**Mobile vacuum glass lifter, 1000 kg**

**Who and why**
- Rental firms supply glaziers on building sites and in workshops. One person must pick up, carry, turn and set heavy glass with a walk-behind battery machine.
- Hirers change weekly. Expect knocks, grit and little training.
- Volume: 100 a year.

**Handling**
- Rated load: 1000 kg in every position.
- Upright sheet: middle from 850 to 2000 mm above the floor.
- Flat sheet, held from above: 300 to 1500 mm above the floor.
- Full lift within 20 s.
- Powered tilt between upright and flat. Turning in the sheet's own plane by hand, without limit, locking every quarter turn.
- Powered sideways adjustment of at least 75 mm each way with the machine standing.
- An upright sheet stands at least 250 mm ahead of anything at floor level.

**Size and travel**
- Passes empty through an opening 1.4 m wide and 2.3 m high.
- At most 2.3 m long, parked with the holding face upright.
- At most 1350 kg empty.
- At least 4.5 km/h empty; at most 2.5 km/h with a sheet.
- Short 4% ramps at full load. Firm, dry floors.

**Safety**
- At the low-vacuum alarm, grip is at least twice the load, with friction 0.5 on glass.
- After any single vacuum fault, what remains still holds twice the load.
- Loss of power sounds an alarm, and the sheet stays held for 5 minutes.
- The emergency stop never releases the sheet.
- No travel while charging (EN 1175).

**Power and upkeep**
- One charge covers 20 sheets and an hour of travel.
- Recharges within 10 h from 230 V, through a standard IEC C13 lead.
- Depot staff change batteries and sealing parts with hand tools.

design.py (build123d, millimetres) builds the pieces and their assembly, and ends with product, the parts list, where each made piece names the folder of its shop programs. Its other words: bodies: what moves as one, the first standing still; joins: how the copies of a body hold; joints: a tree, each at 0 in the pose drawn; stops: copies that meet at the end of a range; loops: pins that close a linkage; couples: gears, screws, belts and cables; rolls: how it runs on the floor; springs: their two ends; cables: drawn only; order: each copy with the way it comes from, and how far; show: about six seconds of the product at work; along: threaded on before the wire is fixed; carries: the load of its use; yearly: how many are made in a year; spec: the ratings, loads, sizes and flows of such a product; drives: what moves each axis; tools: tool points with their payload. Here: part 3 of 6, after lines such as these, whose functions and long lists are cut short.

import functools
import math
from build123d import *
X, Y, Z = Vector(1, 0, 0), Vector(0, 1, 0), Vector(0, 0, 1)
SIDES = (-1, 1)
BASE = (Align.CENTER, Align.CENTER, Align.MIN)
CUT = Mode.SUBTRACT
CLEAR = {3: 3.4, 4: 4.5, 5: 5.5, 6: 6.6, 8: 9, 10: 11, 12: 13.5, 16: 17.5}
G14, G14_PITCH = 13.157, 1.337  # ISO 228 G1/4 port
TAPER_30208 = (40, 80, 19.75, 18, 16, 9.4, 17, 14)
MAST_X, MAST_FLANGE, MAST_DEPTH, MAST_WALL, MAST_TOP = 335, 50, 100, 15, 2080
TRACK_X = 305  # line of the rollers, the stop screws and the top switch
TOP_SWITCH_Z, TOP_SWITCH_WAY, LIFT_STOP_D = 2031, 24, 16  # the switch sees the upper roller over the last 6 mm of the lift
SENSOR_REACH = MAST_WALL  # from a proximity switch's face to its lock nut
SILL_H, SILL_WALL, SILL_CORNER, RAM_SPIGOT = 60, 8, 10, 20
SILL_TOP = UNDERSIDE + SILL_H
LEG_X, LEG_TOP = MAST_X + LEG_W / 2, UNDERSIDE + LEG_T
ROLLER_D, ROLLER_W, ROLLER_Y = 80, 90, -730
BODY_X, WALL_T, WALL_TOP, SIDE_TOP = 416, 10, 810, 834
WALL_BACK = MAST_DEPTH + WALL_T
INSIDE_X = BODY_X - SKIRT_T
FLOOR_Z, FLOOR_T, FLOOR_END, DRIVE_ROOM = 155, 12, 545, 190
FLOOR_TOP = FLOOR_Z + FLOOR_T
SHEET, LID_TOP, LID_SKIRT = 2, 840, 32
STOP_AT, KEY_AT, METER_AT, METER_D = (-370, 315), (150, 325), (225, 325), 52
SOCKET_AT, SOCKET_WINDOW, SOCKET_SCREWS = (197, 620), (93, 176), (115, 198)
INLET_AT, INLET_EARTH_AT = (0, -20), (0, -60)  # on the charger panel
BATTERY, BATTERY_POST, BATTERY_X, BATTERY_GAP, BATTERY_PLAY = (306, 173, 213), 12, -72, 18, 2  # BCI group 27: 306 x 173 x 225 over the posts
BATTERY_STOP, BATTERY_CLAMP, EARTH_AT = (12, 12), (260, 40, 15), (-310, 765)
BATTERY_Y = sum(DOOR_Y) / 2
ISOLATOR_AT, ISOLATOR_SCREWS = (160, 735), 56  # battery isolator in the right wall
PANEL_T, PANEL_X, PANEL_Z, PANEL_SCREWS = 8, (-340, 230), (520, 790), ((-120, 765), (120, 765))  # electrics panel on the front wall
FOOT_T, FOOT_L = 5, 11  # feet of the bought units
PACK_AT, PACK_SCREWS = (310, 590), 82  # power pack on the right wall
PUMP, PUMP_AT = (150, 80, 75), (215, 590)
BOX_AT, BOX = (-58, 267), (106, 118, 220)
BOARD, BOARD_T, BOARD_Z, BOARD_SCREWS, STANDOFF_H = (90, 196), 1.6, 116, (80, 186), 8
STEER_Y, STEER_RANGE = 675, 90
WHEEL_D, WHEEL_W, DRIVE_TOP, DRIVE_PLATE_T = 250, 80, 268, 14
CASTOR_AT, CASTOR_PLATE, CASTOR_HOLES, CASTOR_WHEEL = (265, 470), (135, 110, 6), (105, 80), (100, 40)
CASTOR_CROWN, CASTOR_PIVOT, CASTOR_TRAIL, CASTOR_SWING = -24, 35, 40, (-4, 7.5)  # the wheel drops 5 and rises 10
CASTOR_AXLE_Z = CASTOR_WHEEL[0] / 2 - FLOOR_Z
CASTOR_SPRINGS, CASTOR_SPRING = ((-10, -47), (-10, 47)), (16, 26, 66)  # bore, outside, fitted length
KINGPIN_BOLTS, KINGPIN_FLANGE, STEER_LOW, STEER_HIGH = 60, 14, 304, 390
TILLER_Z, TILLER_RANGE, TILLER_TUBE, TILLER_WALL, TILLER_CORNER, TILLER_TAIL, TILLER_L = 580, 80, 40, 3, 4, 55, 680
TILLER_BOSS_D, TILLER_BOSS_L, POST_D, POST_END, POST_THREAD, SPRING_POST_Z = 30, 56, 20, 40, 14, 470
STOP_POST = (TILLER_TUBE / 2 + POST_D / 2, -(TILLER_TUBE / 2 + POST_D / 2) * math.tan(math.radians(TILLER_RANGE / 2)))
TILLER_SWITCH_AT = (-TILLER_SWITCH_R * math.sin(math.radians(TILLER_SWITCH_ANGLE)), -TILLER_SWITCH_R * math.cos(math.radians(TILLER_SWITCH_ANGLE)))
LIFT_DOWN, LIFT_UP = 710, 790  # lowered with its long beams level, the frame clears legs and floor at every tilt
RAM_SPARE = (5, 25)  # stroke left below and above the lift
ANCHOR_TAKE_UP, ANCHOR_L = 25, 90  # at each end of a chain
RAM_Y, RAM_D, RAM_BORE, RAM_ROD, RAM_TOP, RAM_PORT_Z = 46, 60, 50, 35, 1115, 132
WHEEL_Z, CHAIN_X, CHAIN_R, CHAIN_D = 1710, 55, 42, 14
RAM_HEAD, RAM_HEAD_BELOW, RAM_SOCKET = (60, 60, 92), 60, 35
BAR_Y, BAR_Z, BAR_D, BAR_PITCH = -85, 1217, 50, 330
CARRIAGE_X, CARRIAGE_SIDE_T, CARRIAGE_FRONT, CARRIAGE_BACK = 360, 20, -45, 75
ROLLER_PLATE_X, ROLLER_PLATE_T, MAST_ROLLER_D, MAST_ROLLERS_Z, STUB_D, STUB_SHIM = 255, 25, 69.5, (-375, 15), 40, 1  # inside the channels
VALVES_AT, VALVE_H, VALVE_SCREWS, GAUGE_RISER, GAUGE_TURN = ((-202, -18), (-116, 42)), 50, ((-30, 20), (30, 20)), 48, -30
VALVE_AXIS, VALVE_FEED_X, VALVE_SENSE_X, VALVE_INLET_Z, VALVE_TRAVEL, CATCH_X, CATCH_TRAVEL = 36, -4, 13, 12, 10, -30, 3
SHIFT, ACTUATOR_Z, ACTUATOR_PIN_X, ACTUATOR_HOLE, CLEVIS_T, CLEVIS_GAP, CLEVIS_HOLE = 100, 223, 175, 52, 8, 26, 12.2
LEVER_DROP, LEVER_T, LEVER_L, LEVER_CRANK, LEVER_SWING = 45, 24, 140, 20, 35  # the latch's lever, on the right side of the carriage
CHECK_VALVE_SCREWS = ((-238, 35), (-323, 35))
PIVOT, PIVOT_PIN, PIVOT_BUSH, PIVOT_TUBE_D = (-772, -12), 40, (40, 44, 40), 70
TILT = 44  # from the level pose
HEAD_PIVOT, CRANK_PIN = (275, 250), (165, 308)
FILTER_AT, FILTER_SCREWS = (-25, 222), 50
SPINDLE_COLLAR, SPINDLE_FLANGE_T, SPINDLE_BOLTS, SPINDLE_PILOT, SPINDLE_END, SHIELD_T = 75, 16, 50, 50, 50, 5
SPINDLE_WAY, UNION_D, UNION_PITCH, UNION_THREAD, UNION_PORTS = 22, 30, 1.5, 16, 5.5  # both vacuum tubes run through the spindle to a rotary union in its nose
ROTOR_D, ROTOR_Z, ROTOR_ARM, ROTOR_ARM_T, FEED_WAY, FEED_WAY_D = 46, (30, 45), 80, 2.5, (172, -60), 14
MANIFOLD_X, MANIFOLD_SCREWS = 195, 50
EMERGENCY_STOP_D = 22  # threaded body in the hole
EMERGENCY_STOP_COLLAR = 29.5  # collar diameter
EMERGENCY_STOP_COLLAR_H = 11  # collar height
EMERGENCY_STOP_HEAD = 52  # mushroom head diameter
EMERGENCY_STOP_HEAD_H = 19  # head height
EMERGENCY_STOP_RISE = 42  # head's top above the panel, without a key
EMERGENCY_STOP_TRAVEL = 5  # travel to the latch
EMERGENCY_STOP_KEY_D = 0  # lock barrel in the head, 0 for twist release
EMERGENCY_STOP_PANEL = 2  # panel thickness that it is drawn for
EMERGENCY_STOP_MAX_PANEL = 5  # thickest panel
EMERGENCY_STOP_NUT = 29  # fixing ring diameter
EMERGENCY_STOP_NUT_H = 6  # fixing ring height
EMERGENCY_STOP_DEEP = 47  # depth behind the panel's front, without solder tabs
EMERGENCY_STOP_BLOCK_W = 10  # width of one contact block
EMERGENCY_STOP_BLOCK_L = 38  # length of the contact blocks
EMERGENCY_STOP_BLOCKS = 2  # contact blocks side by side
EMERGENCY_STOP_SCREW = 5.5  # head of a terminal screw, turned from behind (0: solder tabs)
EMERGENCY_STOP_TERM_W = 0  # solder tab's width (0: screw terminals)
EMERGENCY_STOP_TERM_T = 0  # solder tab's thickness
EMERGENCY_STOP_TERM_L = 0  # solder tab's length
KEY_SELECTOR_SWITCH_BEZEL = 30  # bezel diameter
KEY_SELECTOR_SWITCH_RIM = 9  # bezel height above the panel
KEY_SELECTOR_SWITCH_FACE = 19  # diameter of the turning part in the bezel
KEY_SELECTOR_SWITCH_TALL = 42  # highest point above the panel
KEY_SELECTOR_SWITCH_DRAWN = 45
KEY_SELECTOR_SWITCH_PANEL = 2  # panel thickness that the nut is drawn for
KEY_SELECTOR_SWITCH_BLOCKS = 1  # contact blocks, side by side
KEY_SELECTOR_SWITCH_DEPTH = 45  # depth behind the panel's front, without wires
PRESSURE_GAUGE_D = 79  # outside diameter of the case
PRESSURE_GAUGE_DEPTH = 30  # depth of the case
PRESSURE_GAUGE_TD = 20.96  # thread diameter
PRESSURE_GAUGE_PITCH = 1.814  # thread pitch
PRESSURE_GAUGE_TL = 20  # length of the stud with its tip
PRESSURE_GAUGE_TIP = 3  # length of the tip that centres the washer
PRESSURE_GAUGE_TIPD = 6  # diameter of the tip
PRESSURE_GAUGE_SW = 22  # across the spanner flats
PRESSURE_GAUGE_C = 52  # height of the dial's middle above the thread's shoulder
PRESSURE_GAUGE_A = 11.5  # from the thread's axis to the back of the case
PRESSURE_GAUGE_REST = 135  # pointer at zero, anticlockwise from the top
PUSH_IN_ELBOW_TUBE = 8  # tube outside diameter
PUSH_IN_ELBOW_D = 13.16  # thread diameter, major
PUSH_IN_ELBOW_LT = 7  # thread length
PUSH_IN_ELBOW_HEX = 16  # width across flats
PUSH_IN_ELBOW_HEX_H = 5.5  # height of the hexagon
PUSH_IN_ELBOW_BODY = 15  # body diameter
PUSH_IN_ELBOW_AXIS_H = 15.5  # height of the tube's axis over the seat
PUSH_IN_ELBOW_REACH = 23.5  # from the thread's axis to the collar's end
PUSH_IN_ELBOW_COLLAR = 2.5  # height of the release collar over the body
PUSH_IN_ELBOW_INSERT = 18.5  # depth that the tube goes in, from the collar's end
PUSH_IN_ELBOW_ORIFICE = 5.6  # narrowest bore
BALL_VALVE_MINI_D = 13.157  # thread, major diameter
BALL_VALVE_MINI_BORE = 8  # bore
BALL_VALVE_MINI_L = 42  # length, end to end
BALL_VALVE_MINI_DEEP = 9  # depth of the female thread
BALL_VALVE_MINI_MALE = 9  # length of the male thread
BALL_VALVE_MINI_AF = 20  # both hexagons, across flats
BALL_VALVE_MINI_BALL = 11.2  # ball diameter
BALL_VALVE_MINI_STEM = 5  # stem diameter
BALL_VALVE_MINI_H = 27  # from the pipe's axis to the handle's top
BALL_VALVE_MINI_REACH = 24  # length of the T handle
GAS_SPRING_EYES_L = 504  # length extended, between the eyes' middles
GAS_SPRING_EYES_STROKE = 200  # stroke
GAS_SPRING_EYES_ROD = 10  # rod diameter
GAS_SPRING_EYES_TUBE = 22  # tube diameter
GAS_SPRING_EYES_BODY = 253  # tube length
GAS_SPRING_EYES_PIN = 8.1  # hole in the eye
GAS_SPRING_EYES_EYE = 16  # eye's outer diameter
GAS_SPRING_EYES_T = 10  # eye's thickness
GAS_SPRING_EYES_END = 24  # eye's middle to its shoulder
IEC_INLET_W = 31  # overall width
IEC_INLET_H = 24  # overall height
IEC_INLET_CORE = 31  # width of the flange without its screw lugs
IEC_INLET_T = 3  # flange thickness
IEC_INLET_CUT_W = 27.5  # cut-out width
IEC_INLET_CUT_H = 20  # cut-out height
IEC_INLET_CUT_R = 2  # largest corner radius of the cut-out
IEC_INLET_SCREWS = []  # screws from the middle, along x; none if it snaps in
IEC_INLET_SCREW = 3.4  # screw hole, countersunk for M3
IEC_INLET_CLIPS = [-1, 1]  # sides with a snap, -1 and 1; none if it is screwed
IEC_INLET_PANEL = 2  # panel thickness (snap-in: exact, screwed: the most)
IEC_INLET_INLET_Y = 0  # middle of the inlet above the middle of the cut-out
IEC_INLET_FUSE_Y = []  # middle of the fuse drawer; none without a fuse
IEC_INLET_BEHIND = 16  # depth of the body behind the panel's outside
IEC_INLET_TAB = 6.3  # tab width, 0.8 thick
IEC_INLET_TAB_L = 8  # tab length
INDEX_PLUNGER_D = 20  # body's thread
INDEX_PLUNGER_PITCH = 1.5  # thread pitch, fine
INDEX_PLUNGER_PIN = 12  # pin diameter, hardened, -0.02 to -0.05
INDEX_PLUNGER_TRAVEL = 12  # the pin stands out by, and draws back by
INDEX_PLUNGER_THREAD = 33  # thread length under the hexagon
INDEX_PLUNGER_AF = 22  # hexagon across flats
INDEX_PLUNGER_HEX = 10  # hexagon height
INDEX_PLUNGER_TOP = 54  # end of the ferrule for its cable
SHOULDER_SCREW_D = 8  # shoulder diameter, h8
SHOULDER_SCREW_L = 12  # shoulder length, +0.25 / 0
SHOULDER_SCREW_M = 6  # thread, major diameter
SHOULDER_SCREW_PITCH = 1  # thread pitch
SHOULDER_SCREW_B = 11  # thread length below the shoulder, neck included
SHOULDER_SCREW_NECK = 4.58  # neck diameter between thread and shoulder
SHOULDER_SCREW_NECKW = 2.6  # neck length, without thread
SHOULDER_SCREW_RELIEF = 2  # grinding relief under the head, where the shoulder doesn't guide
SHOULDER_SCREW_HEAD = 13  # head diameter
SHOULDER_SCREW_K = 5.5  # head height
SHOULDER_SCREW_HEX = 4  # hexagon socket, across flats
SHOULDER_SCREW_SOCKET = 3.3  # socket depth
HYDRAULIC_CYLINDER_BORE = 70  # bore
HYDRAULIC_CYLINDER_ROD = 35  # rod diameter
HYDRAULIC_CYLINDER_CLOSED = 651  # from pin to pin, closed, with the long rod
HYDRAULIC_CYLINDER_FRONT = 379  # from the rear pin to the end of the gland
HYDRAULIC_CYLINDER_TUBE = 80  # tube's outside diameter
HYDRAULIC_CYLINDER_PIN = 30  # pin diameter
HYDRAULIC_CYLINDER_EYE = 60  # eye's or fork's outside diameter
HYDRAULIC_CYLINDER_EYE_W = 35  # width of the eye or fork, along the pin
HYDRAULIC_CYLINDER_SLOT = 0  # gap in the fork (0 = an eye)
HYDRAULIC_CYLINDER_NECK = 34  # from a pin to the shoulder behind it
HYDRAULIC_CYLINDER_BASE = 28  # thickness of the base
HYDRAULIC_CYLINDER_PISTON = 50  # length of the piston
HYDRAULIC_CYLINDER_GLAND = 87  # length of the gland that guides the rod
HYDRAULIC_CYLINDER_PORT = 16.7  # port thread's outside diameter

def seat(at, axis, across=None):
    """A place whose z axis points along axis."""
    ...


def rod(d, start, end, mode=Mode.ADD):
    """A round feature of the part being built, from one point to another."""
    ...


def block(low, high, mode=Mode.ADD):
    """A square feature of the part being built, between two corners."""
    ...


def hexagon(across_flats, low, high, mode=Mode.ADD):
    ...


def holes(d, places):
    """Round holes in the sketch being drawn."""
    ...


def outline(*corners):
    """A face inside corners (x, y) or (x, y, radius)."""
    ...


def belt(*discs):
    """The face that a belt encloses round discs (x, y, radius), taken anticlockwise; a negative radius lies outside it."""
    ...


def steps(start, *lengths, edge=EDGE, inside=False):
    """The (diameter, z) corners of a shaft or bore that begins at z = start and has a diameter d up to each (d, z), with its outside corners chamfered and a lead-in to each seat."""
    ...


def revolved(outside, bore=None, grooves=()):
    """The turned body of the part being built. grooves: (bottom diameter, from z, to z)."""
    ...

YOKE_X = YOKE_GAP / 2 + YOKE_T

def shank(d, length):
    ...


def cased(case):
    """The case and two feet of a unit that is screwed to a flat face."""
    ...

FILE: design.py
def make_vacuum_pump():
    with BuildPart() as pump:
        cased((PUMP[0], PUMP[1], 14))
        rod(62, (-PUMP[0] / 2, 0, 42), (10, 0, 42))
        block((10, -PUMP[1] / 2, 14), (PUMP[0] / 2, PUMP[1] / 2, PUMP[2]))
        rod(14, (50, 0, PUMP[2]), (50, 0, PUMP[2] + 14))  # push-in inlet
        block((-60, -8, 68), (-40, 8, 80))  # keyed plug
    return pump.part


def port_stud():
    rod(G14, (0, 0, 0), (0, 0, -8))
    hexagon(17, 0, 7)


def make_check_valve():
    with BuildPart() as valve:
        port_stud()
        rod(15, (0, 0, 7), (0, 0, 30))
        Hole(3)
    return valve.part


def make_vacuum_switch():
    with BuildPart() as switch:
        port_stud()
        rod(28, (0, 0, 7), (0, 0, 34))
        block((-7, -5, 34), (7, 5, 42))
    return switch.part


def make_charge_meter():
    with BuildPart() as meter:
        revolved(steps(-40, (METER_D, 0), (METER_D + 7, 5), edge=1))
        block((-18, -5, 4), (18, 5, 5), CUT)
    return meter.part


def make_wall_elbow():
    with BuildPart() as elbow:
        rod(20, (0, 0, 0), (0, 0, -32))
        block((-12, -12, 0), (12, 12, 30))
        rod(20, (0, -12, 17), (0, -60, 17))
        rod(17, (0, -60, 17), (0, -125, 17))  # flow control and the hose's ferrule
    return elbow.part


def make_bulkhead_nut():
    with BuildPart() as nut:
        hexagon(27, 0, 8)
        Hole(10)
    return nut.part


def make_hose_end():
    with BuildPart() as end:
        rod(16.7, (0, 0, 0), (0, 0, -11))
        hexagon(22, 0, 8)
        rod(17, (0, 0, 8), (0, 0, 32))
        Hole(4)
    return end.part


RAM_GLAND, RAM_PISTON, RAM_STROKE = 65, 50, (LIFT_DOWN + LIFT_UP) / 2 + sum(RAM_SPARE)
RAM_FLOOR = RAM_TOP - RAM_GLAND - RAM_PISTON - RAM_STROKE
RAM_PISTON_Z = RAM_FLOOR + RAM_SPARE[0] + LIFT_DOWN / 2


def make_ram_barrel():
    with BuildPart() as barrel:
        revolved(steps(-SILL_WALL, (RAM_SPIGOT, 0), (RAM_D, RAM_TOP - SILL_TOP), edge=1))
        rod(RAM_BORE, (0, 0, RAM_FLOOR - SILL_TOP), (0, 0, RAM_TOP - RAM_GLAND - SILL_TOP), CUT)
        rod(RAM_ROD + 0.1, (0, 0, RAM_FLOOR - SILL_TOP), (0, 0, RAM_TOP), CUT)
        rod(10, (0, 0, RAM_PORT_Z - SILL_TOP - 5), (0, 0, RAM_FLOOR - SILL_TOP), CUT)
        rod(26, (2 - RAM_D / 2, 0, RAM_PORT_Z - SILL_TOP), (-RAM_D, 0, RAM_PORT_Z - SILL_TOP), CUT)
        rod(16.7, (-15, 0, RAM_PORT_Z - SILL_TOP), (-RAM_D, 0, RAM_PORT_Z - SILL_TOP), CUT)
        rod(8, (0, 0, RAM_PORT_Z - SILL_TOP), (-RAM_D, 0, RAM_PORT_Z - SILL_TOP), CUT)
    return barrel.part


def make_ram_rod():
    with BuildPart() as piston:
        revolved(steps(0, (RAM_BORE - 0.1, RAM_PISTON), (RAM_ROD, WHEEL_Z - RAM_HEAD_BELOW + RAM_SOCKET - RAM_PISTON_Z), edge=1))
    return piston.part


def make_chain_anchor():
    with BuildPart() as anchor:
        shank(12, ANCHOR_L)
        block((-10, -8, 0), (10, 8, 22))
    return anchor.part


def make_mast_roller_stub():
    reach = MAST_X - MAST_WALL - ROLLER_PLATE_X - ROLLER_PLATE_T - STUB_SHIM - 0.25
    with BuildPart() as stub:
        revolved(steps(1 - ROLLER_PLATE_T, (STUB_D, 0), (60, 3.3), (50, 33.7), (60, 37.5)))
        rod(26, (0, -9, reach - 13), (0, 9, reach - 13))  # the side roller, which runs on the channel's web
        rod(12, (0, 0, -ROLLER_PLATE_T), (0, 0, 12), CUT)
    return stub.part


def make_mast_roller():
    with BuildPart() as roller:
        revolved(steps(3.5, (MAST_ROLLER_D, 37.5), edge=1), steps(3.5, (50.1, 33.5), (60.5, 37.5), inside=True))
    return roller.part


ACTUATOR_COLLAR = 190  # the nut's place in the tube at mid-stroke


def make_actuator_housing():
    with BuildPart() as housing:
        with BuildSketch():
            add(outline((-35, -30), (10, -30), (28, -16), (28, 16), (10, 30), (-35, 30)))
        extrude(amount=65)
        rod(58, (-35, 0, 33), (-130, 0, 33))  # motor
        block((-100, -8, 58), (-80, 8, 72))  # keyed plug
        rod(45, (0, 0, 65), (0, 0, 375))
        rod(36, (0, 0, ACTUATOR_COLLAR - SHIFT), (0, 0, ACTUATOR_COLLAR + SHIFT + 40), CUT)
        rod(25.1, (0, 0, ACTUATOR_COLLAR), (0, 0, 375), CUT)
        rod(16, (0, 0, 0), (0, 0, 24), CUT)
    return housing.part


def make_actuator_rod():
    pin = CARRIAGE_X + ACTUATOR_PIN_X
    with BuildPart() as ram:
        revolved(steps(ACTUATOR_COLLAR, (35.8, ACTUATOR_COLLAR + 40), (25, pin + 16)))
        rod(CLEVIS_HOLE, (0, -20, pin), (0, 20, pin), CUT)
    return ram.part


def make_holding_valve():
    middle = (CHECK_VALVE_SCREWS[0][0] - CHECK_VALVE_SCREWS[1][0]) / 2
    with BuildPart() as valve:
        block((0, -middle - 12, -20), (35, middle + 12, 20))
        for s in SIDES:
            rod(17, (35, s * 18, 0), (55, s * 18, 0))
            rod(17, (20, s * 35, 20), (20, s * 35, 35))
            rod(8, (0, s * middle, 0), (14, s * middle, 0), CUT)
    return valve.part


def make_hand_valve():
    with BuildPart() as valve:
        block((-38, -10, 0), (38, 28, FOOT_T))
        Box(44, 40, VALVE_H, align=BASE)
        fillet(valve.edges().filter_by(Axis.Z), 3)
        rod(16, (VALVE_FEED_X, -20, VALVE_AXIS), (VALVE_FEED_X, -32, VALVE_AXIS))  # to the pads
        rod(12, (VALVE_SENSE_X, -20, VALVE_AXIS), (VALVE_SENSE_X, -32, VALVE_AXIS))  # back from the head, to the gauge and the pad switch
        rod(13, (22, 0, VALVE_INLET_Z), (27, 0, VALVE_INLET_Z))  # from the reservoir
        for s in SIDES:
            block((-7, s * 20, 11), (7, s * 28, 21))  # keyed plugs: from the pad switch, and to the board
        rod(26, (-22, 0, VALVE_AXIS), (-38, 0, VALVE_AXIS))
        rod(10, (CATCH_X, 0, VALVE_AXIS), (CATCH_X, -20, VALVE_AXIS))
        rod(12.1, (-13, 0, VALVE_AXIS), (-38, 0, VALVE_AXIS), CUT)
        rod(5.1, (CATCH_X, 0, VALVE_AXIS), (CATCH_X, -20, VALVE_AXIS), CUT)
        rod(20.96, (0, 0, VALVE_H), (0, 0, VALVE_H - 21), CUT)  # ISO 228 G1/2
        rod(G14, (22, 0, VALVE_AXIS), (13, 0, VALVE_AXIS), CUT)
        for at in VALVE_SCREWS:
            rod(CLEAR[5], (*at, 0), (*at, FOOT_T), CUT)
    return valve.part


def make_valve_lever():
    groove = -38 - CATCH_X
    with BuildPart() as lever:
        revolved(steps(-24, (12, 0), (22, 16), (10, 28), (17, 140), edge=2), grooves=[(8, groove - 2.6, groove + 2.6)])
    return lever.part


def make_valve_catch():
    with BuildPart() as catch:  # sprung into the spool's groove: one hand pulls it while the other releases the glass
        revolved(steps(4.2, (5, 20.2), (8, 26), (14, 34), edge=0.4))
    return catch.part


def make_latch_lever_base():
    with BuildPart() as base:
        with BuildSketch():
            add(belt((0, -LEVER_DROP, 28), (0, 0, 20)))
            holes(16, [(0, 0)])
        extrude(amount=LEVER_T)
        rod(12.1, (0, -LEVER_DROP, 4), (0, -LEVER_DROP, LEVER_T), CUT)
        rod(10, (-10, -LEVER_DROP - LEVER_CRANK, LEVER_T / 2), (-42, -LEVER_DROP - LEVER_CRANK, LEVER_T / 2))  # the cable's adjuster
    return base.part


def make_latch_lever():
    with BuildPart() as lever:
        revolved(steps(4.2, (12, LEVER_T + 0.3), (32, LEVER_T + 16)))
        rod(10, (0, 0, LEVER_T + 8), (0, -LEVER_L + 90, LEVER_T + 20))
        rod(22, (0, -LEVER_L + 95, LEVER_T + 19), (0, -LEVER_L - 15, LEVER_T + 45))
    return lever.part


def make_union_stator():
    with BuildPart() as stator:
        revolved(steps(ROTOR_Z[0] + 3, (24, SPINDLE_END - 2), (UNION_D, SPINDLE_END + UNION_THREAD), (26, SPINDLE_END + UNION_THREAD + 6)))
        hexagon(36, ROTOR_Z[1] + 0.3, SPINDLE_END)
    return stator.part


def make_union_rotor():
    low, high = ROTOR_Z
    with BuildPart() as rotor:
        revolved(steps(low, (ROTOR_D, high), edge=1.5))
        rod(13, *[(s * (ROTOR_D / 2 + 11), 0, (low + high) / 2) for s in SIDES])  # push-in outlets
        with BuildSketch(Plane.XY.offset(high)):  # the arm by which the frame turns it
            add(belt((0, 0, 12), (0, -ROTOR_ARM, 8)))
            holes(CLEAR[6], [(0, -ROTOR_ARM)])
        extrude(amount=-ROTOR_ARM_T)
        rod(24.1, (0, 0, low + 2.8), (0, 0, high), CUT)
        rod(28, (0, 0, low), (0, 0, low + 1), CUT)
    return rotor.part


def make_gauge_riser():
    with BuildPart() as riser:
        rod(20.96, (0, 0, 0), (0, 0, -15))
        hexagon(27, 0, GAUGE_RISER)
        rod(20.96, (0, 0, GAUGE_RISER), (0, 0, GAUGE_RISER - 21), CUT)
        Hole(2.5)
    return riser.part


def make_filter_bowl():
    with BuildPart() as bowl:
        block((-7, -FILTER_SCREWS / 2 - 8, 0), (30, FILTER_SCREWS / 2 + 8, FOOT_T))
        rod(36, (30, -45, 19), (30, 45, 19))
        rod(12, (30, 0, 19), (58, 0, 19))  # push-in port for the sensing tube
        for s in SIDES:
            rod(CLEAR[5], (0, s * FILTER_SCREWS / 2, 0), (0, s * FILTER_SCREWS / 2, FOOT_T), CUT)
    return bowl.part


def make_filter_union():
    with BuildPart() as union:
        hexagon(22, 0, 14)
        rod(15, (0, 0, 14), (0, 0, 26))
    return union.part


def make_manifold():
    with BuildPart() as manifold:
        Box(40, 80, 22, align=BASE)
        rod(15, (0, 0, 22), (0, 0, 30))
        for s in SIDES:
            rod(CLEAR[5], (0, s * MANIFOLD_SCREWS / 2, 0), (0, s * MANIFOLD_SCREWS / 2, 22), CUT)
            rod(15, (s * 10, -50, 11), (s * 10, 50, 11))
    return manifold.part


def make_emergency_stop_body():
    with BuildPart() as body:
        Cylinder(EMERGENCY_STOP_COLLAR / 2, EMERGENCY_STOP_COLLAR_H, align=(Align.CENTER, Align.CENTER, Align.MIN))
        fillet(body.edges().group_by(Axis.Z)[-1], 1.2)
        Cylinder(EMERGENCY_STOP_D / 2, EMERGENCY_STOP_MAX_PANEL + EMERGENCY_STOP_NUT_H + 2, rotation=(180, 0, 0), align=(Align.CENTER, Align.CENTER, Align.MIN))
        with Locations((0, 0, EMERGENCY_STOP_COLLAR_H)):
            Cylinder(0.41 * EMERGENCY_STOP_D + 0.15, 2 * EMERGENCY_STOP_TRAVEL + 2, mode=Mode.SUBTRACT)  # the head's stem slides here
    return body.part


def make_emergency_stop_head():
    with BuildPart() as head:
        with Locations((0, 0, EMERGENCY_STOP_RISE - EMERGENCY_STOP_HEAD_H / 2)):
            Cylinder(EMERGENCY_STOP_HEAD / 2, EMERGENCY_STOP_HEAD_H)
        fillet(head.edges().group_by(Axis.Z)[-1], 0.5 * EMERGENCY_STOP_HEAD_H)
        fillet(head.edges().group_by(Axis.Z)[0], 1.5)
        with Locations((0, 0, EMERGENCY_STOP_COLLAR_H - 0.8)):
            Cylinder(0.41 * EMERGENCY_STOP_D, EMERGENCY_STOP_RISE - EMERGENCY_STOP_COLLAR_H - 2, align=(Align.CENTER, Align.CENTER, Align.MIN))
        if EMERGENCY_STOP_KEY_D:
            with Locations((0, 0, EMERGENCY_STOP_RISE - 1)):
                Cylinder(EMERGENCY_STOP_KEY_D / 2, 5, align=(Align.CENTER, Align.CENTER, Align.MIN))
            with Locations((0, 0, EMERGENCY_STOP_RISE + 4)):
                Box(2, 0.55 * EMERGENCY_STOP_KEY_D, 6, mode=Mode.SUBTRACT)  # keyway
        else:
            with BuildSketch(Plane.XY.offset(EMERGENCY_STOP_RISE)):  # arrows that show the way to turn
                for a in (0, 120, 240):
                    SlotArc(CenterArc((0, 0), 0.19 * EMERGENCY_STOP_HEAD, a, 60), 0.035 * EMERGENCY_STOP_HEAD)
                    with Locations(Location((0.19 * EMERGENCY_STOP_HEAD * math.cos(math.radians(a)), 0.19 * EMERGENCY_STOP_HEAD * math.sin(math.radians(a)), 0), (0, 0, a + 30))):
                        RegularPolygon(0.07 * EMERGENCY_STOP_HEAD, 3)
            extrude(amount=-0.7, mode=Mode.SUBTRACT)
    return head.part


def make_emergency_stop_nut():
    with BuildPart() as nut:
        with Locations((0, 0, -EMERGENCY_STOP_PANEL - EMERGENCY_STOP_NUT_H / 2)):
            Cylinder(EMERGENCY_STOP_NUT / 2, EMERGENCY_STOP_NUT_H)
            with PolarLocations(EMERGENCY_STOP_NUT / 2, 12):
                Cylinder(0.05 * EMERGENCY_STOP_NUT, EMERGENCY_STOP_NUT_H, mode=Mode.SUBTRACT)
            Cylinder(EMERGENCY_STOP_D / 2, EMERGENCY_STOP_NUT_H, mode=Mode.SUBTRACT)
    return nut.part

def make_emergency_stop_contacts():
    top = -EMERGENCY_STOP_MAX_PANEL - EMERGENCY_STOP_NUT_H - 2
    with BuildPart() as contacts:
        with Locations((0, 0, top - 3)):
            Box(EMERGENCY_STOP_COLLAR, EMERGENCY_STOP_COLLAR, 6)  # coupling on the body's end
        fillet(contacts.edges().filter_by(Axis.Z), 2)
        with Locations((0, 0, (top - 6 - EMERGENCY_STOP_DEEP) / 2)):
            with GridLocations(EMERGENCY_STOP_BLOCK_W, 0, EMERGENCY_STOP_BLOCKS, 1):
                Box(EMERGENCY_STOP_BLOCK_W - 0.3, EMERGENCY_STOP_BLOCK_L, EMERGENCY_STOP_DEEP + top - 6)
        if EMERGENCY_STOP_SCREW:
            with GridLocations(EMERGENCY_STOP_BLOCK_W, EMERGENCY_STOP_BLOCK_L, EMERGENCY_STOP_BLOCKS, 2):
                with Locations((0, 0, 8 - EMERGENCY_STOP_DEEP)):
                    Box(4.5, 12, 4.5, mode=Mode.SUBTRACT)  # the wire goes in at the block's end
            with GridLocations(EMERGENCY_STOP_BLOCK_W, EMERGENCY_STOP_BLOCK_L - 10, EMERGENCY_STOP_BLOCKS, 2):
                with Locations((0, 0, -EMERGENCY_STOP_DEEP)):
                    Cylinder(EMERGENCY_STOP_SCREW / 2 + 0.5, 6, mode=Mode.SUBTRACT)
                with Locations((0, 0, 2.2 - EMERGENCY_STOP_DEEP)):
                    Cylinder(EMERGENCY_STOP_SCREW / 2, 2.4)  # terminal screw, sunk
                with Locations((0, 0, 1 - EMERGENCY_STOP_DEEP)):
                    Box(EMERGENCY_STOP_SCREW, 1, 1.6, mode=Mode.SUBTRACT)
        else:
            with Locations((0, 0, -EMERGENCY_STOP_DEEP - EMERGENCY_STOP_TERM_L / 2)):
                with GridLocations(EMERGENCY_STOP_BLOCK_W, EMERGENCY_STOP_BLOCK_L - 1.6 * EMERGENCY_STOP_TERM_W, EMERGENCY_STOP_BLOCKS, 2):
                    Box(EMERGENCY_STOP_TERM_W, EMERGENCY_STOP_TERM_T, EMERGENCY_STOP_TERM_L)
    return contacts.part


def make_key_selector_switch_head():
    with BuildPart() as head:
        with Locations((0, 0, KEY_SELECTOR_SWITCH_RIM / 2)):
            Cylinder(KEY_SELECTOR_SWITCH_BEZEL / 2, KEY_SELECTOR_SWITCH_RIM)
        chamfer(head.edges().group_by(Axis.Z)[-1], 1.5)
        with Locations((0, 0, -8)):
            Cylinder(11, 16)  # M22 barrel through the panel
        with Locations((0, 11.5, -0.4 * KEY_SELECTOR_SWITCH_PANEL)):
            Box(3, 2.4, 0.8 * KEY_SELECTOR_SWITCH_PANEL)  # lug that sits in the hole's notch
        with Locations((0, 0, KEY_SELECTOR_SWITCH_RIM / 2 + 1)):
            Cylinder(KEY_SELECTOR_SWITCH_FACE / 2 + 0.15, KEY_SELECTOR_SWITCH_RIM - 2, mode=Mode.SUBTRACT)  # pocket for the turning part
        with Locations((0, 0, -9)):
            Cylinder(8, 14, mode=Mode.SUBTRACT)
        with Locations((-11, 0, -13), (11, 0, -13)):
            Box(1.2, 6, 2, mode=Mode.SUBTRACT)  # notches for the carrier's catches
    return head.part


def make_key_selector_switch_nut():
    with BuildPart() as nut:
        with Locations((0, 0, -KEY_SELECTOR_SWITCH_PANEL - 2.5)):
            Cylinder(14.3, 5)
            Cylinder(11, 5, mode=Mode.SUBTRACT)
            with PolarLocations(14.6, 12):
                Cylinder(1.2, 5, mode=Mode.SUBTRACT)  # grips for the ring spanner
    return nut.part


def make_key_selector_switch_lock():
    with BuildPart() as lock:
        with Locations((0, 0, KEY_SELECTOR_SWITCH_RIM / 2 + 1.75)):
            Cylinder(KEY_SELECTOR_SWITCH_FACE / 2, KEY_SELECTOR_SWITCH_RIM - 0.5)
        chamfer(lock.edges().group_by(Axis.Z)[-1], 0.6)
        with Locations((0, 0, (KEY_SELECTOR_SWITCH_RIM + KEY_SELECTOR_SWITCH_TALL) / 2 - 6)):
            Box(2, 8, KEY_SELECTOR_SWITCH_TALL - KEY_SELECTOR_SWITCH_RIM - 12)  # the key's blade
        with BuildSketch(Plane.YZ):
            with Locations((0, KEY_SELECTOR_SWITCH_TALL - 10)):
                RectangleRounded(24, 20, 7)
            with Locations((0, KEY_SELECTOR_SWITCH_TALL - 5)):
                Circle(2.5, mode=Mode.SUBTRACT)  # for a key ring
        extrude(amount=1, both=True)
    return lock.part.rotate(Axis.Z, KEY_SELECTOR_SWITCH_DRAWN)


def make_key_selector_switch_contacts():
    deep = KEY_SELECTOR_SWITCH_DEPTH - 20
    with BuildPart() as block:
        with Locations((0, 0, -16)):
            Box(30, 34, 8)  # carrier, snapped on the barrel
        with Locations((0, 0, -14)):
            Cylinder(11.05, 4, mode=Mode.SUBTRACT)
        with Locations((-11, 0, -13), (11, 0, -13)):
            Box(1, 4, 1.8)  # catches
        with Locations((0, 0, -20 - deep / 2)):
            with GridLocations(20, 1, KEY_SELECTOR_SWITCH_BLOCKS, 1):
                Box(9.8, 40, deep)
        with Locations((0, 0, -KEY_SELECTOR_SWITCH_DEPTH)):
            with GridLocations(20, 30, KEY_SELECTOR_SWITCH_BLOCKS, 2):
                Cylinder(3.3, 8, mode=Mode.SUBTRACT)
        with Locations((0, 0, -KEY_SELECTOR_SWITCH_DEPTH + 3)):
            with GridLocations(20, 30, KEY_SELECTOR_SWITCH_BLOCKS, 2):
                Cylinder(2.9, 2)  # terminal screws
                with Locations((0, 0, -1)):
                    Box(5, 0.8, 1.2, mode=Mode.SUBTRACT)
        with Locations((0, 0, -KEY_SELECTOR_SWITCH_DEPTH + 8)):
            with GridLocations(20, 40, KEY_SELECTOR_SWITCH_BLOCKS, 2):
                Box(5, 8, 4, mode=Mode.SUBTRACT)  # wire entries
    return block.part


def make_pressure_gauge_stem():
    down, up = (Align.CENTER, Align.CENTER, Align.MAX), (Align.CENTER, Align.CENTER, Align.MIN)
    with BuildPart() as stem:
        Box(PRESSURE_GAUGE_SW, PRESSURE_GAUGE_SW, PRESSURE_GAUGE_C, align=up)  # the spanner flats
        with Locations(Location((0, 0, PRESSURE_GAUGE_C), (90, 0, 0))):
            Cylinder(PRESSURE_GAUGE_D / 2 - 1, 3 * PRESSURE_GAUGE_SW, mode=Mode.SUBTRACT)  # the case sits on it
        Cylinder(PRESSURE_GAUGE_TD / 2, PRESSURE_GAUGE_TL - PRESSURE_GAUGE_TIP, align=down)
        chamfer(stem.edges().group_by(Axis.Z)[0], PRESSURE_GAUGE_PITCH / 2)
        Cylinder(PRESSURE_GAUGE_TIPD / 2, PRESSURE_GAUGE_TL, align=down)
        Cylinder(PRESSURE_GAUGE_TIPD / 4, PRESSURE_GAUGE_TL + 2, align=down, mode=Mode.SUBTRACT)
    return stem.part


def make_pressure_gauge_case():
    up = (Align.CENTER, Align.CENTER, Align.MIN)
    front = PRESSURE_GAUGE_DEPTH - PRESSURE_GAUGE_A
    with BuildPart(Plane((0, 0, PRESSURE_GAUGE_C), (1, 0, 0), (0, -1, 0))) as case:
        with Locations((0, 0, -PRESSURE_GAUGE_A)):
            Cylinder(PRESSURE_GAUGE_D / 2 - 1, PRESSURE_GAUGE_DEPTH, align=up)
        fillet(case.edges().group_by(Axis.Y)[-1], 2)
        with Locations((0, 0, front - 6)):
            Cylinder(PRESSURE_GAUGE_D / 2, 6, align=up)  # the ring that holds the window
        fillet(case.edges().group_by(Axis.Y)[0], 0.9)
        with Locations((0, 0, front - 5)):
            Cylinder(PRESSURE_GAUGE_D / 2 - 2.5, 5, align=up, mode=Mode.SUBTRACT)
            Cylinder(1, 1.5, align=up)  # the pointer's arbor
    return case.part


def make_pressure_gauge_dial():
    with BuildPart() as dial:
        with BuildSketch(Plane((0, PRESSURE_GAUGE_A - PRESSURE_GAUGE_DEPTH + 5, PRESSURE_GAUGE_C), (1, 0, 0), (0, -1, 0))):
            Circle(PRESSURE_GAUGE_D / 2 - 2.6)
            Circle(1.5, mode=Mode.SUBTRACT)
            with PolarLocations(PRESSURE_GAUGE_D * 0.385, 51, -45, 270, endpoint=True):
                Rectangle(PRESSURE_GAUGE_D * 0.03, PRESSURE_GAUGE_D * 0.005, mode=Mode.SUBTRACT)
            with PolarLocations(PRESSURE_GAUGE_D * 0.37, 11, -45, 270, endpoint=True):
                Rectangle(PRESSURE_GAUGE_D * 0.06, PRESSURE_GAUGE_D * 0.012, mode=Mode.SUBTRACT)
        extrude(amount=0.5)
    return dial.part


def make_pressure_gauge_pointer():
    with BuildPart() as pointer:
        with BuildSketch(Plane((0, PRESSURE_GAUGE_A - PRESSURE_GAUGE_DEPTH + 4.3, PRESSURE_GAUGE_C), (1, 0, 0), (0, -1, 0))):
            Circle(PRESSURE_GAUGE_D * 0.05)
            with Locations(Location((0, 0, 0), (0, 0, PRESSURE_GAUGE_REST))):
                Polygon((-PRESSURE_GAUGE_D * 0.025, -PRESSURE_GAUGE_D * 0.13), (PRESSURE_GAUGE_D * 0.025, -PRESSURE_GAUGE_D * 0.13), (PRESSURE_GAUGE_D * 0.004, PRESSURE_GAUGE_D * 0.36), (-PRESSURE_GAUGE_D * 0.004, PRESSURE_GAUGE_D * 0.36), align=None)
            Circle(1, mode=Mode.SUBTRACT)
        extrude(amount=0.5)
    return pointer.part


@functools.cache
def make_push_in_elbow():
    corner, mouth = Z * PUSH_IN_ELBOW_AXIS_H, Vector(PUSH_IN_ELBOW_REACH, 0, PUSH_IN_ELBOW_AXIS_H)
    with BuildPart() as elbow:
        shank(PUSH_IN_ELBOW_D, PUSH_IN_ELBOW_LT)
        hexagon(PUSH_IN_ELBOW_HEX, 0, PUSH_IN_ELBOW_HEX_H)
        rod(PUSH_IN_ELBOW_BODY, Z * PUSH_IN_ELBOW_HEX_H, corner + Z * PUSH_IN_ELBOW_BODY / 2)
        fillet(elbow.edges().sort_by(Axis.Z)[-1], 3)
        rod(PUSH_IN_ELBOW_BODY - 1, corner, mouth - X * PUSH_IN_ELBOW_COLLAR)
        rod(PUSH_IN_ELBOW_TUBE + 4, corner, mouth)
        rod(PUSH_IN_ELBOW_ORIFICE, -Z * PUSH_IN_ELBOW_LT, corner + Z * 3, CUT)
        rod(PUSH_IN_ELBOW_ORIFICE - 0.6, corner, mouth, CUT)
        rod(PUSH_IN_ELBOW_TUBE + 0.2, mouth - X * PUSH_IN_ELBOW_INSERT, mouth, CUT)
    return elbow.part


@functools.cache
def make_ball_valve_mini_body():
    with BuildPart() as body:
        with BuildSketch(Plane.YZ.offset(BALL_VALVE_MINI_MALE - BALL_VALVE_MINI_L / 2)):
            Circle(BALL_VALVE_MINI_AF / 2 - 0.5)
        extrude(amount=BALL_VALVE_MINI_L - BALL_VALVE_MINI_MALE - 1)
        with BuildSketch(Plane.YZ.offset(BALL_VALVE_MINI_L / 2)):
            RegularPolygon(BALL_VALVE_MINI_AF / 2, 6, major_radius=False)
        extrude(amount=-BALL_VALVE_MINI_DEEP - 2)
        with BuildSketch(Plane.YZ.offset(BALL_VALVE_MINI_MALE - BALL_VALVE_MINI_L / 2)):  # a second hexagon, to screw the male end in
            RegularPolygon(BALL_VALVE_MINI_AF / 2, 6, major_radius=False)
        extrude(amount=5)
        with BuildSketch(Plane.YZ.offset(-BALL_VALVE_MINI_L / 2)):
            Circle(BALL_VALVE_MINI_D / 2)
        extrude(amount=BALL_VALVE_MINI_MALE + 1)
        chamfer(body.edges().group_by(Axis.X)[0], 0.06 * BALL_VALVE_MINI_D)
        Cylinder(BALL_VALVE_MINI_STEM / 2 + 2.5, 0.62 * BALL_VALVE_MINI_H, align=(Align.CENTER, Align.CENTER, Align.MIN))  # the stem's neck
        with Locations(Rotation(0, 90, 0)):
            Cylinder(BALL_VALVE_MINI_BORE / 2, BALL_VALVE_MINI_L, mode=Mode.SUBTRACT)
        with Locations(Location(((BALL_VALVE_MINI_L - BALL_VALVE_MINI_DEEP) / 2, 0, 0), (0, 90, 0))):
            Cylinder(BALL_VALVE_MINI_D / 2, BALL_VALVE_MINI_DEEP, mode=Mode.SUBTRACT)
        Sphere(BALL_VALVE_MINI_BALL / 2 + 0.15, mode=Mode.SUBTRACT)
        Cylinder(BALL_VALVE_MINI_STEM / 2 + 0.1, BALL_VALVE_MINI_H, align=(Align.CENTER, Align.CENTER, Align.MIN), mode=Mode.SUBTRACT)
    return body.part


@functools.cache
def make_ball_valve_mini_handle():
    low = 0.62 * BALL_VALVE_MINI_H + 0.3
    with BuildPart() as handle:
        Sphere(BALL_VALVE_MINI_BALL / 2)
        Cylinder(BALL_VALVE_MINI_STEM / 2, low + 1, align=(Align.CENTER, Align.CENTER, Align.MIN))
        with Locations(Rotation(0, 90, 0)):
            Cylinder(BALL_VALVE_MINI_BORE / 2, BALL_VALVE_MINI_L, mode=Mode.SUBTRACT)
        with BuildSketch(Plane.XY.offset(low)):
            Circle(BALL_VALVE_MINI_STEM / 2 + 2.5)
            SlotOverall(BALL_VALVE_MINI_REACH, 5.5)
        extrude(amount=BALL_VALVE_MINI_H - low)
        fillet(handle.faces().sort_by(Axis.Z)[-1].edges(), 0.8)
        with Locations((0, 0, BALL_VALVE_MINI_H)):  # the screw that holds it on the stem
            Cylinder(2.2, 2.4, mode=Mode.SUBTRACT)
            with Locations((0, 0, -0.7)):
                Cylinder(2, 1.2)
                Box(2.6, 0.6, 1.4, mode=Mode.SUBTRACT)
    return handle.part


def gas_spring_eyes_helper(x, way):
    with BuildPart() as eye:  # a flat eye at x, its neck pointing along way
        Cylinder(GAS_SPRING_EYES_EYE / 2, GAS_SPRING_EYES_T)
        with Locations((way * (GAS_SPRING_EYES_END - 3) / 2, 0, 0)):
            Box(GAS_SPRING_EYES_END - 3, 0.8 * GAS_SPRING_EYES_EYE, GAS_SPRING_EYES_T)
        with Locations(Location((way * (GAS_SPRING_EYES_END - 1.5), 0, 0), (0, 90, 0))):
            Cylinder(0.45 * GAS_SPRING_EYES_EYE, 3)  # the round shoulder
        Cylinder(GAS_SPRING_EYES_PIN / 2, GAS_SPRING_EYES_T, mode=Mode.SUBTRACT)
    return eye.part.moved(Location((x, 0, 0)))


def make_gas_spring_eyes_tube():
    with BuildPart() as tube:
        with Locations(Location((GAS_SPRING_EYES_END, 0, 0), (0, 90, 0))):
            Cylinder(GAS_SPRING_EYES_TUBE / 2, GAS_SPRING_EYES_BODY, align=(Align.CENTER, Align.CENTER, Align.MIN))
        fillet(tube.faces().sort_by(Axis.X)[0].edges(), 0.2 * GAS_SPRING_EYES_TUBE)
        fillet(tube.faces().sort_by(Axis.X)[-1].edges(), 0.1 * GAS_SPRING_EYES_TUBE)
        with Locations(Location((GAS_SPRING_EYES_END + GAS_SPRING_EYES_BODY - 0.6 * GAS_SPRING_EYES_TUBE, 0, 0), (0, 90, 0))):
            Torus(GAS_SPRING_EYES_TUBE / 2 + 0.6, 1.2, mode=Mode.SUBTRACT)  # the groove rolled in to hold the rod's guide
        with Locations(Location((GAS_SPRING_EYES_END + GAS_SPRING_EYES_BODY, 0, 0), (0, 90, 0))):
            Cylinder(GAS_SPRING_EYES_ROD / 2 + 0.1, GAS_SPRING_EYES_BODY - 6, align=(Align.CENTER, Align.CENTER, Align.MAX), mode=Mode.SUBTRACT)
        add(gas_spring_eyes_helper(0, 1))
    return tube.part


def make_gas_spring_eyes_rod():
    with BuildPart() as rod:
        with Locations(Location((GAS_SPRING_EYES_L - GAS_SPRING_EYES_END, 0, 0), (0, 90, 0))):
            Cylinder(GAS_SPRING_EYES_ROD / 2, GAS_SPRING_EYES_L - 2 * GAS_SPRING_EYES_END - 8 - GAS_SPRING_EYES_STROKE, align=(Align.CENTER, Align.CENTER, Align.MAX))  # its inner end stops short of the tube's end when pushed in
        add(gas_spring_eyes_helper(GAS_SPRING_EYES_L, -1))
    return rod.part


def make_iec_inlet_inlet():
    floor = IEC_INLET_T - 16.5  # the pins stand on it
    with BuildPart() as inlet:
        with BuildSketch():
            RectangleRounded(IEC_INLET_CORE, IEC_INLET_H, 2)
            for x in IEC_INLET_SCREWS:
                with Locations((x, 0)):
                    Circle(IEC_INLET_W / 2 - abs(x))
            make_hull()
        extrude(amount=IEC_INLET_T)
        with BuildSketch():
            RectangleRounded(IEC_INLET_CUT_W - 0.4, IEC_INLET_CUT_H - 0.4, IEC_INLET_CUT_R + 0.3)
        extrude(amount=-IEC_INLET_BEHIND)
        with BuildSketch(Plane.XY.offset(IEC_INLET_T)):
            with Locations((0, IEC_INLET_INLET_Y)):
                Polygon((-12.3, -8.3), (12.3, -8.3), (12.3, 3.3), (7.3, 8.3), (-7.3, 8.3), (-12.3, 3.3), align=None)
        extrude(amount=-16.5, mode=Mode.SUBTRACT)
        with Locations((-7, IEC_INLET_INLET_Y - 2, floor - 0.5), (7, IEC_INLET_INLET_Y - 2, floor - 0.5), (0, IEC_INLET_INLET_Y + 2, floor - 0.5)):
            Box(2, 4, 15.5, align=(Align.CENTER, Align.CENTER, Align.MIN))
        with Locations((-7, IEC_INLET_INLET_Y - 2, -IEC_INLET_BEHIND), (7, IEC_INLET_INLET_Y - 2, -IEC_INLET_BEHIND), (0, IEC_INLET_INLET_Y + 2, -IEC_INLET_BEHIND)):
            Box(0.8, IEC_INLET_TAB, 2 * IEC_INLET_TAB_L)
        for x in IEC_INLET_SCREWS:
            with Locations((x, 0, IEC_INLET_T)):
                CounterSinkHole(IEC_INLET_SCREW / 2, 3.2)
        for side in IEC_INLET_CLIPS:  # snaps that spring out behind the panel
            with BuildSketch(Plane.XZ):
                Polygon((side * (IEC_INLET_CUT_W / 2 - 0.5), -IEC_INLET_PANEL - 0.1), (side * (IEC_INLET_CUT_W / 2 + 1), -IEC_INLET_PANEL - 0.1), (side * (IEC_INLET_CUT_W / 2 - 0.5), -IEC_INLET_PANEL - 7), align=None)
            extrude(amount=4, both=True)
        for y in IEC_INLET_FUSE_Y:
            with BuildSketch(Plane.XY.offset(IEC_INLET_T)):
                with Locations((0, y)):
                    Rectangle(24, 8)
                    Rectangle(23, 7, mode=Mode.SUBTRACT)
                with Locations((0, y + 3)):
                    Rectangle(7, 2)  # notch to pull the drawer out
            extrude(amount=-1.5, mode=Mode.SUBTRACT)
    return inlet.part


def make_castor_plate():
    with BuildPart() as plate:
        with BuildSketch():
            RectangleRounded(*CASTOR_PLATE[:2], 10)
            with GridLocations(*CASTOR_HOLES, 2, 2):
                Circle(CLEAR[10] / 2, mode=CUT)
        extrude(amount=-CASTOR_PLATE[2])
        revolved([(30, CASTOR_CROWN - 4), (30, CASTOR_CROWN - 0.2), (20, CASTOR_CROWN - 0.2), (20, -11.8), (76, -11.8), (76, -CASTOR_PLATE[2])])  # king pin and upper race
    return plate.part


def make_castor_fork():
    (x, y), half = CASTOR_SPRINGS[1], CASTOR_WHEEL[1] / 2 + 6.3
    with BuildPart() as fork:
        rod(76, (0, 0, -12), (0, 0, CASTOR_CROWN + 6))  # lower race
        block((x - 15, -half - 5, CASTOR_CROWN), (CASTOR_PIVOT + 15, half + 5, CASTOR_CROWN + 6))
        block((x - 15, -y - 14, CASTOR_CROWN), (x + 15, y + 14, CASTOR_CROWN + 6))
        for s in SIDES:
            with BuildSketch(Plane.XZ.offset(s * half)):
                add(belt((CASTOR_PIVOT, CASTOR_AXLE_Z, 14), (CASTOR_PIVOT + 15, CASTOR_CROWN, 0), (x + 18, CASTOR_CROWN, 0)))
            extrude(amount=s * 5)
            rod(CASTOR_SPRING[0] - 1, (x, s * y, CASTOR_CROWN), (x, s * y, CASTOR_CROWN - 6))
        rod(12, *[(CASTOR_PIVOT, s * (half + 5), CASTOR_AXLE_Z) for s in SIDES])
        rod(20.2, (0, 0, 0), (0, 0, CASTOR_CROWN), CUT)
    return fork.part


def make_castor_arm():
    (x, y), half, ledge = CASTOR_SPRINGS[1], CASTOR_WHEEL[1] / 2 + 1, CASTOR_CROWN - CASTOR_SPRING[2]
    with BuildPart() as arm:
        for s in SIDES:
            with BuildSketch(Plane.XZ.offset(s * half)):
                add(belt((-CASTOR_TRAIL, CASTOR_AXLE_Z, 15), (CASTOR_PIVOT, CASTOR_AXLE_Z, 15)))
            extrude(amount=s * 5)
            block((x - 14, s * (half + 1), ledge - 6), (x + 14, s * (y + 14), ledge))
            rod(CASTOR_SPRING[0] - 1, (x, s * y, ledge), (x, s * y, ledge + 6))
        for d, at in ((12, -CASTOR_TRAIL), (24, CASTOR_PIVOT)):
            rod(d, *[(at, s * half, CASTOR_AXLE_Z) for s in SIDES])
        rod(12.1, *[(CASTOR_PIVOT, s * y, CASTOR_AXLE_Z) for s in SIDES], CUT)
    return arm.part


def make_castor_wheel():
    d, width = CASTOR_WHEEL
    with BuildPart() as wheel:
        revolved(steps(-width / 2, (d, width / 2), edge=4), steps(-width / 2, (12.1, width / 2), inside=True))
    return wheel.part


def make_index_plunger_body():
    with BuildPart() as body:
        Cylinder(INDEX_PLUNGER_D / 2, INDEX_PLUNGER_THREAD, align=(Align.CENTER, Align.CENTER, Align.MAX))
        chamfer(body.edges().group_by(Axis.Z)[0], 0.6 * INDEX_PLUNGER_PITCH)
        with BuildSketch():
            RegularPolygon(INDEX_PLUNGER_AF / 2, 6, major_radius=False)
        extrude(amount=INDEX_PLUNGER_HEX)
        revolved(steps(INDEX_PLUNGER_HEX - 1, (18, INDEX_PLUNGER_TOP - 14), (9, INDEX_PLUNGER_TOP), edge=1))
        rod(INDEX_PLUNGER_PIN + 0.06, (0, 0, -INDEX_PLUNGER_THREAD), (0, 0, INDEX_PLUNGER_HEX + INDEX_PLUNGER_TRAVEL), CUT)
    return body.part


def make_index_plunger_plunger():
    with BuildPart() as plunger:
        revolved(steps(-INDEX_PLUNGER_THREAD - INDEX_PLUNGER_TRAVEL, (INDEX_PLUNGER_PIN, INDEX_PLUNGER_HEX), edge=1))
    return plunger.part


def make_shoulder_screw_screw():
    down = (Align.CENTER, Align.CENTER, Align.MAX)
    with BuildPart() as screw:
        with Locations((0, 0, SHOULDER_SCREW_L + SHOULDER_SCREW_K)):
            Cylinder(SHOULDER_SCREW_HEAD / 2, SHOULDER_SCREW_K, align=down)
        chamfer(screw.edges().group_by(Axis.Z)[-1], 0.04 * SHOULDER_SCREW_HEAD)
        with BuildSketch(Plane.XY.offset(SHOULDER_SCREW_L + SHOULDER_SCREW_K)):
            RegularPolygon(SHOULDER_SCREW_HEX / 2, 6, major_radius=False)
        extrude(amount=-SHOULDER_SCREW_SOCKET, mode=Mode.SUBTRACT)
        with Locations((0, 0, SHOULDER_SCREW_L)):
            Cylinder(0.47 * SHOULDER_SCREW_D, SHOULDER_SCREW_RELIEF, align=down)
        with Locations((0, 0, SHOULDER_SCREW_L - SHOULDER_SCREW_RELIEF)):
            Cylinder(SHOULDER_SCREW_D / 2, SHOULDER_SCREW_L - SHOULDER_SCREW_RELIEF, align=down)  # the ground shoulder
        chamfer(screw.edges().group_by(Axis.Z)[0], 0.03 * SHOULDER_SCREW_D)
        Cylinder(SHOULDER_SCREW_NECK / 2, SHOULDER_SCREW_NECKW, align=down)
        with Locations((0, 0, -SHOULDER_SCREW_NECKW)):
            Cylinder(SHOULDER_SCREW_M / 2, SHOULDER_SCREW_B - SHOULDER_SCREW_NECKW, align=down)  # the thread, at its major diameter
        chamfer(screw.edges().group_by(Axis.Z)[0], 0.6 * SHOULDER_SCREW_PITCH)
    return screw.part


def hydraulic_cylinder_helper(x, way):
    with BuildPart() as end:  # an eye, or a fork when SLOT isn't 0
        with Locations(Location((x, 0, 0), (90, 0, 0))):
            Cylinder(HYDRAULIC_CYLINDER_EYE / 2, HYDRAULIC_CYLINDER_EYE_W)
        with Locations((x + way * HYDRAULIC_CYLINDER_NECK / 2, 0, 0)):
            Box(HYDRAULIC_CYLINDER_NECK, HYDRAULIC_CYLINDER_EYE_W, HYDRAULIC_CYLINDER_EYE * 0.8)
        with Locations(Location((x, 0, 0), (90, 0, 0))):
            Cylinder(HYDRAULIC_CYLINDER_PIN / 2 + 0.1, HYDRAULIC_CYLINDER_EYE_W, mode=Mode.SUBTRACT)
        if HYDRAULIC_CYLINDER_SLOT:
            with Locations((x, 0, 0)):
                Box(HYDRAULIC_CYLINDER_EYE + 3, HYDRAULIC_CYLINDER_SLOT, HYDRAULIC_CYLINDER_EYE + 3, mode=Mode.SUBTRACT)
    return end.part


def make_hydraulic_cylinder_barrel():
    front = HYDRAULIC_CYLINDER_FRONT
    with BuildPart() as barrel:
        with Locations(Location(((HYDRAULIC_CYLINDER_NECK + front) / 2, 0, 0), (0, 90, 0))):
            Cylinder(HYDRAULIC_CYLINDER_TUBE / 2, front - HYDRAULIC_CYLINDER_NECK)
        chamfer(barrel.edges().filter_by(GeomType.CIRCLE), 2)
        with BuildSketch(Plane.YZ.offset(front - 10)):
            Circle(HYDRAULIC_CYLINDER_TUBE / 2)
            Circle(HYDRAULIC_CYLINDER_TUBE / 2 - 1, mode=Mode.SUBTRACT)
        extrude(amount=1.5, mode=Mode.SUBTRACT)  # the joint of the screwed gland
        for x in (HYDRAULIC_CYLINDER_NECK + HYDRAULIC_CYLINDER_BASE + 4, front - HYDRAULIC_CYLINDER_GLAND):  # oil ports
            with Locations((x, 0, HYDRAULIC_CYLINDER_TUBE / 4 + 5)):
                Cylinder(HYDRAULIC_CYLINDER_PORT / 2 + 4, HYDRAULIC_CYLINDER_TUBE / 2 + 10)
            with Locations((x, 0, HYDRAULIC_CYLINDER_TUBE / 2 + 4)):
                Cylinder(HYDRAULIC_CYLINDER_PORT / 2, 12, mode=Mode.SUBTRACT)
        with Locations(Location(((HYDRAULIC_CYLINDER_NECK + HYDRAULIC_CYLINDER_BASE + front - HYDRAULIC_CYLINDER_GLAND) / 2, 0, 0), (0, 90, 0))):
            Cylinder(HYDRAULIC_CYLINDER_BORE / 2, front - HYDRAULIC_CYLINDER_GLAND - HYDRAULIC_CYLINDER_NECK - HYDRAULIC_CYLINDER_BASE, mode=Mode.SUBTRACT)
        with Locations(Location((front - HYDRAULIC_CYLINDER_GLAND / 2, 0, 0), (0, 90, 0))):
            Cylinder(HYDRAULIC_CYLINDER_ROD / 2 + 0.05, HYDRAULIC_CYLINDER_GLAND + 2, mode=Mode.SUBTRACT)
        add(hydraulic_cylinder_helper(0, 1))
    return barrel.part


def make_hydraulic_cylinder_rod():
    tail = HYDRAULIC_CYLINDER_NECK + HYDRAULIC_CYLINDER_BASE
    with BuildPart() as rod:
        with Locations(Location((tail + HYDRAULIC_CYLINDER_PISTON / 2, 0, 0), (0, 90, 0))):
            Cylinder(HYDRAULIC_CYLINDER_BORE / 2 - 0.05, HYDRAULIC_CYLINDER_PISTON)
        with Locations(Location(((tail + HYDRAULIC_CYLINDER_CLOSED - HYDRAULIC_CYLINDER_NECK + 2) / 2, 0, 0), (0, 90, 0))):
            Cylinder(HYDRAULIC_CYLINDER_ROD / 2, HYDRAULIC_CYLINDER_CLOSED - HYDRAULIC_CYLINDER_NECK + 2 - tail)
        add(hydraulic_cylinder_helper(HYDRAULIC_CYLINDER_CLOSED, -1))
    return rod.part


# ---- Places

ACROSS = Rot(0, 90, 0)  # lays a turned piece's axis along x
HANDS = (Rot(0, 180, 0), Rot(0, 0, 0))  # a flat piece turned over for the left side, and as drawn for the right
STEER, TILLER, CARRIAGE = Pos(0, STEER_Y, 0), Pos(0, STEER_Y, TILLER_Z), Pos(0, BAR_Y, BAR_Z)
TILT_AT = Vector(0, BAR_Y + PIVOT[0], BAR_Z + PIVOT[1])
FRAME = Pos(TILT_AT) * Rot(-TILT, 0, 0) * Pos(0, -HEAD_PIVOT[0], -HEAD_PIVOT[1])


def point(place, *at):
    return (place * Pos(*at)).position


def heading(place, way):
    return point(place, *way) - place.position


def on_panel(unit):
    return seat((unit[0][0], WALL_BACK + PANEL_T, unit[0][1]), Y, X)


AXLES = [Pos(s * LEG_X, ROLLER_Y, ROLLER_D / 2) for s in SIDES]
ROLLER_BEARINGS = [axle * seat((s * ROLLER_W / 2, 0, 0), X * -s) for axle in AXLES for s in SIDES]
CASTORS = [Pos(s * CASTOR_AT[0], CASTOR_AT[1], FLOOR_Z) * Rot(0, 0, -90) for s in SIDES]
CASTOR_PIVOTS, CASTOR_AXLES = ([point(place, x, 0, CASTOR_AXLE_Z) for place in CASTORS] for x in (CASTOR_PIVOT, -CASTOR_TRAIL))
SPRING_SEATS = [place * Pos(*at, CASTOR_CROWN - CASTOR_SPRING[2]) for place in CASTORS for at in CASTOR_SPRINGS]
DRIVE_AXLE = STEER * Pos(0, 0, WHEEL_D / 2)
TRACTION_MOTOR, TRACTION_BRAKE = DRIVE_AXLE * seat((WHEEL_W / 2 + 19, 0, 0), X, Z), DRIVE_AXLE * seat((-WHEEL_W / 2 - 31, 0, 0), -X, Z)
STEER_BEARINGS = [STEER * seat((0, 0, STEER_LOW + TAPER_30208[2]), -Z), STEER * Pos(0, 0, STEER_HIGH - TAPER_30208[2])]
SPRING_X = POST_END + SHOULDER_SCREW_L / 2
SPRING_TOP, SPRING_FOOT = point(TILLER, SPRING_X, 0, SPRING_POST_Z), point(TILLER, SPRING_X, *STOP_POST)
GAS_SPRING, SPRING_LENGTH = seat(SPRING_TOP, X, SPRING_FOOT - SPRING_TOP), (SPRING_FOOT - SPRING_TOP).length
SWITCHES = [seat((TRACK_X, MAST_DEPTH - SENSOR_REACH, TOP_SWITCH_Z), Y), TILLER * seat((YOKE_X - SENSOR_REACH, *TILLER_SWITCH_AT), X)]

BATTERIES = [Pos(BATTERY_X + s * (BATTERY[0] + BATTERY_GAP) / 2, BATTERY_Y, FLOOR_TOP) for s in SIDES]
BATTERY_TOP = Pos(BATTERY_X, BATTERY_Y, FLOOR_TOP + BATTERY[2])
PACK, ISOLATOR = Pos(INSIDE_X, *PACK_AT), seat((INSIDE_X, *ISOLATOR_AT), X, Y)
EARTH = seat((EARTH_AT[0], WALL_BACK + PANEL_T, EARTH_AT[1]), Y, -Z)
SOCKET = seat((-INSIDE_X - WALL_T, *SOCKET_AT), -X, -Y)
INLET, INLET_EARTH = SOCKET * Pos(*INLET_AT, SHEET), SOCKET * seat((*INLET_EARTH_AT, 0), -Z, X)
STOP_BUTTON, KEY_SWITCH, METER, CONTROL_BOX = (Pos(*at, LID_TOP) for at in (STOP_AT, KEY_AT, METER_AT, BOX_AT))
RELAY_BOARD = CONTROL_BOX * seat((0, STANDOFF_H, BOARD_Z), Y, -X)
